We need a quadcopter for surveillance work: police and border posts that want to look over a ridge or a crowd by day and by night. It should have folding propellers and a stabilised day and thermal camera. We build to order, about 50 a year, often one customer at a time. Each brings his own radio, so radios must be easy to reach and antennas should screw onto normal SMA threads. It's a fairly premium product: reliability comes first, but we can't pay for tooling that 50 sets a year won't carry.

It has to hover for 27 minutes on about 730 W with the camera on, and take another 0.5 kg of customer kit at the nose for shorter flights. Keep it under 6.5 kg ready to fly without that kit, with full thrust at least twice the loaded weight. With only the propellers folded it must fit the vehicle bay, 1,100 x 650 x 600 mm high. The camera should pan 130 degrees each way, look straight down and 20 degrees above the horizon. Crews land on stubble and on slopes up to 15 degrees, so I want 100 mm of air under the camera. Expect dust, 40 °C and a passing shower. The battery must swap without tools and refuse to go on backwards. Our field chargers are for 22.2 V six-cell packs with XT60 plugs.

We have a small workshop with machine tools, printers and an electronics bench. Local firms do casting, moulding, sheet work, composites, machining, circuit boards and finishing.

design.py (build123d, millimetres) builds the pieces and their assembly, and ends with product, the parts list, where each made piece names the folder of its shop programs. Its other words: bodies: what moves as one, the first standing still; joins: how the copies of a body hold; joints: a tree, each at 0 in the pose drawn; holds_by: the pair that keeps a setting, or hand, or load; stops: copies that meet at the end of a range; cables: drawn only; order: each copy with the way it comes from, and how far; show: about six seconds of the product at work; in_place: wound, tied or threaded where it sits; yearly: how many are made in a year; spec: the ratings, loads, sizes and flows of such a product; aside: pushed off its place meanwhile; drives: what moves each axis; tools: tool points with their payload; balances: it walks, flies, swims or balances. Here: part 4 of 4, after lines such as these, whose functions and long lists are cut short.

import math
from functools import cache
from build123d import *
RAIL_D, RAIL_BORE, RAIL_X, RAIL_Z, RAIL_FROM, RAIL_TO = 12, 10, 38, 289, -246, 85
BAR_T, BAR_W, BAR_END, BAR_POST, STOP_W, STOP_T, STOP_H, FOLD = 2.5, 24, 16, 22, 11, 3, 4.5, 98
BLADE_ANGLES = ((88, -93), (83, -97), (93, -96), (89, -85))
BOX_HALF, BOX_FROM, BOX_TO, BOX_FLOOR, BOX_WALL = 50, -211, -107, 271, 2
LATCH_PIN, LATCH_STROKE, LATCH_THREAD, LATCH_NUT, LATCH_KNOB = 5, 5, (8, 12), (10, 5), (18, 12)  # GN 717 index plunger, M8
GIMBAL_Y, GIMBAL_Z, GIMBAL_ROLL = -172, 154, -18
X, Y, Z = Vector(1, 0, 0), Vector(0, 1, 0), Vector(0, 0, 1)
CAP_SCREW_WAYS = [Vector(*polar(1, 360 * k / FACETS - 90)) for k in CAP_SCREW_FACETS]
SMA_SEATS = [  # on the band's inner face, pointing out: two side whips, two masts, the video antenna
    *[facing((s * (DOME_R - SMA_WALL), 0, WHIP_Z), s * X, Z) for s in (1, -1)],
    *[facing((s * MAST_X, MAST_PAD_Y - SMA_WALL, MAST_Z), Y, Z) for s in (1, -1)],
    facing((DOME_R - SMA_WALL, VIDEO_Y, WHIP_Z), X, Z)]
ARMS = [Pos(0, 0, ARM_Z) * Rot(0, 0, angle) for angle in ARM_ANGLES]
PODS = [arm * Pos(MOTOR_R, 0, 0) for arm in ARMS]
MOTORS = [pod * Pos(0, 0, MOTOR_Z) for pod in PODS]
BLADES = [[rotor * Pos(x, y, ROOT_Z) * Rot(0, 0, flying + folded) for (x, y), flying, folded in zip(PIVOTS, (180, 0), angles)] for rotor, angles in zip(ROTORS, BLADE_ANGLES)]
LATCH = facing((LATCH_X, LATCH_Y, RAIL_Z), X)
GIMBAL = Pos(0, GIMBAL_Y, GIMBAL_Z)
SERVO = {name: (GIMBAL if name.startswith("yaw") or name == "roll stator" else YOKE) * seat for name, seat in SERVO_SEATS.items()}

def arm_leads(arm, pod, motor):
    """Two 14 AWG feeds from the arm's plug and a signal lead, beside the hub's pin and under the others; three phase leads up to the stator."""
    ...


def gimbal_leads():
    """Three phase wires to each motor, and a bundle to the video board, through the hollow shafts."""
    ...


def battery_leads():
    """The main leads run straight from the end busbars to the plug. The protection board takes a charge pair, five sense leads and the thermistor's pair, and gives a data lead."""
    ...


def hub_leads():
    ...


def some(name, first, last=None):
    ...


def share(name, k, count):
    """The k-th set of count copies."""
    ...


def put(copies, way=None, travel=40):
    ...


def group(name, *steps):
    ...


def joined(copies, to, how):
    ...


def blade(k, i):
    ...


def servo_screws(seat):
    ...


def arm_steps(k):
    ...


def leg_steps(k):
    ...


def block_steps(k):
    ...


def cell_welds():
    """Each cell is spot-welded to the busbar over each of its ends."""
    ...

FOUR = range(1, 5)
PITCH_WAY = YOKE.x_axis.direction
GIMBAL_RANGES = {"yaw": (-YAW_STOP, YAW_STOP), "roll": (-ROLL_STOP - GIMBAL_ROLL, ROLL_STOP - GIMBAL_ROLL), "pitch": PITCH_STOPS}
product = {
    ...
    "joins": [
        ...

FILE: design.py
        *joined(some("Keeper nut", 1, 2), "Gimbal plate-1", "press"),  # these three kinds are self-clinching
        *[[f"{name} plug-{k}", f"{name} socket-{k}", "press"] for name, count in (("Battery", 1), ("Gimbal", 1), ("Arm", 4)) for k in range(1, count + 1)],  # held by their sprung pins, and pulled by hand
        *[join for name, plates in (("Tray ball", ("Upper plate-1", "Tray-1")), ("Gimbal ball", ("Gimbal plate-1", "Gimbal hanger-1"))) for plate in plates for join in joined(some(name, 1, 4), plate, "snap")],
        *[[f"Grommet-{k}", f"{wall}-1", "snap"] for k, wall in enumerate(("Lower plate", "Nose box", "Nose box", "Battery cap", "Battery cap", "Battery cap"), 1)], ["Data grommet-1", "Battery cap-1", "snap"],
        ["Flight controller-1", "Tray-1", "glue"], *[[f"Speed controller-{k}", f"Pod-{k}", "glue"] for k in FOUR],
        ["Cell pad-1", "Battery case-1", "glue"], ["Cell pad-2", "Pack plate-1", "glue"], ["Cell divider-1", "Long bus-2", "glue"], ["Gap pad-1", "Video board-1", "glue"],  # these are self-adhesive
        *joined(some("Short bus", 2, 3), "Link bar-1", "solder"), *joined(some("Power bar", 1, 2), "Power board-1", "solder"),
        ["Gimbal socket-1", "Gimbal base-1", "glue"], ["Lead bush-1", "Camera shell-1", "glue"],
        ["Navigation lamp-1", "Light hood-1", "glue"], ["Idler bearing outer-1", "Yoke-1", "glue"], ["Thermistor-1", "Cell-18", "glue"],
        *joined(some("Rail", 1, 2), "Nose box-1", "glue"), *joined(["Thermal camera-1", "Day camera-1"], "Camera face-1", "glue"),
        *[[f"{name} lens-1", f"{name} camera-1", "glue"] for name in ("Thermal", "Day")],  # each lens comes fitted in its camera
        *cell_welds()],
    "joints": [
        *[{"name": f"rotor {k}", "type": "hinge", "on": "frame", "moves": f"rotor {k}", "at": list(MOTORS[k - 1].position), "axis": [0, 0, 1]} for k in FOUR],
        *[{"name": f"fold {k}{'ab'[i - 1]}", "type": "hinge", "on": f"rotor {k}", "moves": f"blade {k}.{i}", "at": list(BLADES[k - 1][i - 1].position), "axis": [0, 0, 1],
           "range": [-FOLD - BLADE_ANGLES[k - 1][i - 1], FOLD - BLADE_ANGLES[k - 1][i - 1]], "holds_by": [share("Blade washer", k, 4)[i - 1], blade(k, i)]}
          for k in FOUR for i in (1, 2)],  # the pivot nut sets the friction that holds a parked blade; in flight its own pull holds it out
        {"name": "latch", "type": "slide", "on": "frame", "moves": "latch", "at": list(LATCH.position), "axis": [1, 0, 0], "range": [0, LATCH_STROKE], "holds_by": ["Latch body-1", "Latch pin-1"]},
        {"name": "yaw", "type": "hinge", "on": "frame", "moves": "yaw", "at": list(SERVO["yaw rotor"].position), "axis": [0, 0, 1], "range": list(GIMBAL_RANGES["yaw"])},
        {"name": "roll", "type": "hinge", "on": "yaw", "moves": "roll", "at": list(SERVO["roll rotor"].position), "axis": [0, 1, 0], "range": list(GIMBAL_RANGES["roll"])},
        {"name": "pitch", "type": "hinge", "on": "roll", "moves": "pitch", "at": list(GIMBAL.position), "axis": list(PITCH_WAY), "range": list(GIMBAL_RANGES["pitch"])}],
    "stops": [
        *[{"joint": f"fold {k}{'ab'[i - 1]}", "at": end - BLADE_ANGLES[k - 1][i - 1], "between": [blade(k, i), f"Hub bar-{k}"]} for k in FOUR for i in (1, 2) for end in (-FOLD, FOLD)],
        *[{"joint": "latch", "at": end, "between": ["Latch pin-1", "Latch body-1"]} for end in (0, LATCH_STROKE)],
        *[{"joint": axis, "at": end, "between": pair} for axis, pair in (("yaw", ["Yaw arm-1", "Gimbal base-1"]), ("roll", ["Yoke-1", "Yaw arm-1"]), ("pitch", ["Pitch stop screw-1", "Yoke-1"]))
          for end in GIMBAL_RANGES[axis]]],
    "drives": [  # the speeds are without load: with its propeller a rotor hovers at 4,400 rpm, and its speed controller holds it to 6,600
        *[{"joint": f"rotor {k}", "by": [f"Stator-{k}", f"Magnet ring-{k}"], "rated": 0.45, "peak": 0.9, "speed": 55000, "brake": False} for k in FOUR],  # 0.0227 N m/A at 20 and 40 A
        *[{"joint": axis.lower(), "by": [f"{axis} stator-1", f"{axis} rotor-1"], "rated": 0.03, "peak": 0.06, "speed": 180, "brake": False} for axis in ("Yaw", "Roll", "Pitch")]],
    "tools": [{"on": "Rail-1", "at": [0, BOX_FROM, RAIL_Z], "payload_kg": 0.5}],  # a load besides the gimbal hangs on both rails
    "balances": True,
    # Rails
    #   22.2 V, 33 A in hover, 127 A at full throttle, 160 A at the drives' peak: 6S4P pack of 180 A, copper busbars, 8 AWG leads, QS9 of 160 A, copper bars and then shunts on the power board, an XT60 to each arm.
    #     Nothing in that path can open by itself in flight: the protection board only warns the flight controller. Charging: the pack's XT60, through the board's fuse and switch.
    #   22.2 V behind a 5 A fuse: the link radio and both converters.
    #   12 V, 3 A: converter on the power board, for the gimbal board alone, which draws 0.6 A, and 2.7 A with all three motors at their peak.
    #   5 V, 3 A: converter on the power board, for the flight controller, and through it the control radio and the satellite receiver.
    # Drives and sensors
    #   Rotors 1 to 4: a 40 A speed controller in each pod, fed by two 14 AWG wires and commanded by a signal pair through the arm; three phase leads; no brake or encoder.
    #   Yaw, roll and pitch motors with their encoders: the gimbal board, by three phase wires each, through the hollow shafts.
    #   Cameras and the head's inertial sensor: flat cables to the video board, a bundle to the gimbal board, and one lead on to the link radio.
    #   Satellite receiver, compass, both radios, pack voltage and current: inputs of the flight controller. Antennas: coaxial leads from their radios.
    #   Cell groups and thermistor: sense leads to the protection board, and its data lead through the QS9 to the flight controller.
    #   Navigation lamp: the 5 V outlet of its pod's controller.
    # Stop: the radio's stop command disarms all four controllers; pulling the QS9 cuts every drive. There is no switch.
    "cables": [*[cable for frames in zip(ARMS, PODS, MOTORS) for cable in arm_leads(*frames)], *hub_leads(), *battery_leads(), *gimbal_leads()],
    "order": [  # leads are laid and soldered as their pieces go in, and have no steps of their own
        group("light", put("Light hood-1"), put("Navigation lamp-1", -Z, 15)),
        *[step for k in FOUR for step in arm_steps(k)],
        group("board", put("Power board-1"), put(some("Power bar", 1, 2), Z, 10), put(some("Arm socket", 1, 4), Z, 15)),
        group("deck", put("Upper plate-1"), put(some("Radio nut", 1, 4), -Z, 10), put(["Link radio-1", "Control radio-1"], Z, 15), put(some("Radio screw", 1, 4), Z, 15), put(some("Shelf post", 1, 2), Z, 15),
              put(some("Shelf screw", 1, 2), -Z, 15), put(some("Tray ball", 1, 4), Z, 15), put("Tray-1", Z, 15), put("Flight controller-1", Z, 20)),
        group("shelf", put("Shelf-1"), put("Satellite receiver-1", Z, 15), put(some("Receiver screw", 1, 2), -Z, 15)),
        group("band", put("Dome band-1"), *[put(f"Band insert-{k}", way, 15) for k, way in enumerate(CAP_SCREW_WAYS, 1)],
              *[step for k, seat in enumerate(SMA_SEATS, 1) for step in (put(f"Antenna socket-{k}", -seat.z_axis.direction, 25), put(f"Socket nut-{k}", seat.z_axis.direction, 15))]),
        group("nose", put("Nose box-1"), put(some("Nose insert", 1, 8), Z, 15), put("Grommet-2", Y, 10), put("Grommet-3", -Z, 10)),
        group("bridge", put("Rail bridge-1"), put(some("Bridge insert", 1, 4), Z, 15), put("Latch insert-1", X, 20), put(["Latch body-1", "Latch pin-1"], X, 25)),
        group("face", put("Camera face-1"), put(["Thermal camera-1", "Thermal lens-1"], Y, 15), put(["Day camera-1", "Day lens-1"], Y, 15)),
        group("video", put("Video board-1"), put("Gap pad-1", Y, 10)),
        group("head", put("Camera shell-1"), put("Lead bush-1", PITCH_WAY, 10), put(["Pitch stator-1", "Pitch rotor-1"], PITCH_WAY, 15),
              {"put": servo_screws("pitch rotor"), "from": list(-PITCH_WAY), "travel": 55}, put("@video", -Y), put(some("Video board screw", 1, 2), -Y), put("@face", -Y, 20),
              put(some("Face screw", 1, 2), -Y, 20)),
        group("yoke", put("Yoke-1"), put(["Roll stator-1", "Roll rotor-1"], Y, 15), put(servo_screws("roll rotor"), -Y, 15),
              put("@head", -Y, 50), put(servo_screws("pitch stator"), PITCH_WAY, 15), put("Idler washer-1", -PITCH_WAY, 20),
              put(["Idler bearing outer-1", "Idler bearing inner-1"], -PITCH_WAY, 20), put(["Idler screw-1", "Pitch stop screw-1"], -PITCH_WAY, 30)),
        group("gimbal plate", put("Gimbal plate-1"), put(some("Keeper nut", 1, 2), -Z, 10)),
        group("hanger", put("Gimbal hanger-1"), put(some("Hanger insert", 1, 4), Z, 15)),
        group("gimbal", put("Gimbal base-1"), put(some("Gimbal insert", 1, 4), Z, 15), put(["Yaw stator-1", "Yaw rotor-1"], -Z, 20),
              put(servo_screws("yaw stator"), Z, 55), put("Gimbal board-1", Z), put(some("Gimbal board screw", 1, 4), Z), put("Gimbal socket-1", Y, 10), put("Yaw arm-1", -Z, 20), put(servo_screws("yaw rotor"), -Z, 25),
              put("@yoke", -Y, 60), put(servo_screws("roll stator"), Y, 20), put("@gimbal plate", Z, 15), put(some("Gimbal screw", 1, 4), Z, 15),
              put(some("Gimbal ball", 1, 4), Z, 15), put("@hanger", Z, 15), put(some("Keeper screw", 1, 2), Z, 25)),
        block_steps(1), block_steps(2),
        group("stack", put("@block 1"), put("Cell divider-1", -X, 10), put("Link bar-1", -X, 10), put("@block 2", -X, 20)),  # linked and wired on the bench
        group("battery cap", put("Battery cap-1"), put(some("Grommet", 4, 5), Y, 10), put("Data grommet-1", Y, 10), put("Grommet-6", -X, 10),
              put("Protection board-1", X, 50), put(some("Protection screw", 1, 4), X, 50),
              {"put": [*some("Lead tie", 1, 2), "Charge tie-1"], "in_place": "tied"}, put("Battery gasket-1", X, 20)),
        group("pack plate", put("Pack plate-1"), put("Cell pad-2", X, 15)),
        group("battery", put("Battery case-1"), put(some("Case insert", 1, 4), -X, 15), put("Cell pad-1", -X, 200), put("@stack", -X, 200),
              put("@pack plate", -X), put("@battery cap", -X), put(some("Case screw", 1, 4), -X, 45)),
        put("Lower plate-1"), put(some("Board standoff", 1, 4), -Z, 15), put("Grommet-1", Z, 10), put("@board", Z, 20), put(some("Board screw", 1, 4), Z, 15),
        put("@bridge", -Z, 20), put(some("Bridge screw", 1, 2), Z, 15), put("Battery socket-1", Z, 20), put("Socket strap-1", Z, 20), put(some("Strap screw", 1, 2), Z, 15),
        put(some("Hub post", 1, 4), Z, 15), put(some("Post screw", 1, 4), -Z, 15), put(some("Root clamp", 1, 8), Z, 20), *[put(f"@arm {k}", Z) for k in FOUR],
        put(some("Arm plug", 1, 4), Z, 15), put(some("Root clamp", 9, 16), Z, 20), put("@deck", Z, 20), put(some("Clamp bolt", 1, 16), Z, 45), put(some("Clamp nut", 1, 16), -Z, 15),
        *[step for k in FOUR for step in leg_steps(k)],
        put("@nose", -Z), put(some("Nose screw", 1, 8), Z, 15), put(some("Rail", 1, 2), -Y, 320),
        put("@gimbal", -Z, 50), put(some("Hanger screw", 1, 4), Z, 15), put("Gimbal plug-1", Y, 10),
        put("@shelf", Z, 20), put(some("Shelf screw", 3, 4), Z, 15), put("@band", Z, 120), put(some("Band screw", 1, 4), Z, 30), put("Dome gasket-1", Z, 70), put("Dome cap-1", Z, 70),
        *[put(f"Dome screw-{k}", way, 15) for k, way in enumerate(CAP_SCREW_WAYS, 1)],
        *[put([f"{name} coupling-{k}", f"{name} antenna-{k}"], seat.z_axis.direction, 15) for (name, k), seat in zip((("Whip", 1), ("Whip", 2), ("Mast", 1), ("Mast", 2)), SMA_SEATS)],
        put(["Video coupling-1", "Video antenna-1"], X, 15),
        {**put("@battery", Y, 220), "aside": {"Latch pin-1": [LATCH_STROKE, 0, 0]}},  # the pack's wedge pushes the pin back
        put(["Charge plug-1", "Charge sleeve-1"], -X, 20), put("Battery plug-1", Y, 20),
        # Blades are paired to 0.05 g, and each bell and propeller is balanced with drops of epoxy before it is fitted
        *[step for k in FOUR for step in (put(f"@propeller {k}", Z, 20), put(share("Hub screw", k, 4), Z, 25))]],
    "show": [
        {"move": {"roll": -GIMBAL_ROLL, **{f"fold {k}{'ab'[i - 1]}": -BLADE_ANGLES[k - 1][i - 1] for k in FOUR for i in (1, 2)}}, "seconds": 1.5},
        *[{"move": {**{f"rotor {k}": turns * 360 * (1 if k % 2 else -1) for k in FOUR}, "yaw": yaw, "pitch": pitch, "roll": roll - GIMBAL_ROLL}, "seconds": 1.6, "steady": True}
          for turns, yaw, pitch, roll in ((2, 80, 35, 20), (5, -80, 60, -20), (8, 0, 85, 0))]],
    "spec": {"grams": 5160, "volts": 22.2, "watts": 730, "run_hours": 0.45,
             "loads": [{"on": f"Motor plate-{k}", "newtons": 39, "way": [0, 0, 1], "at": list(MOTORS[k - 1].position)} for k in FOUR]}}  # full thrust on a fresh pack
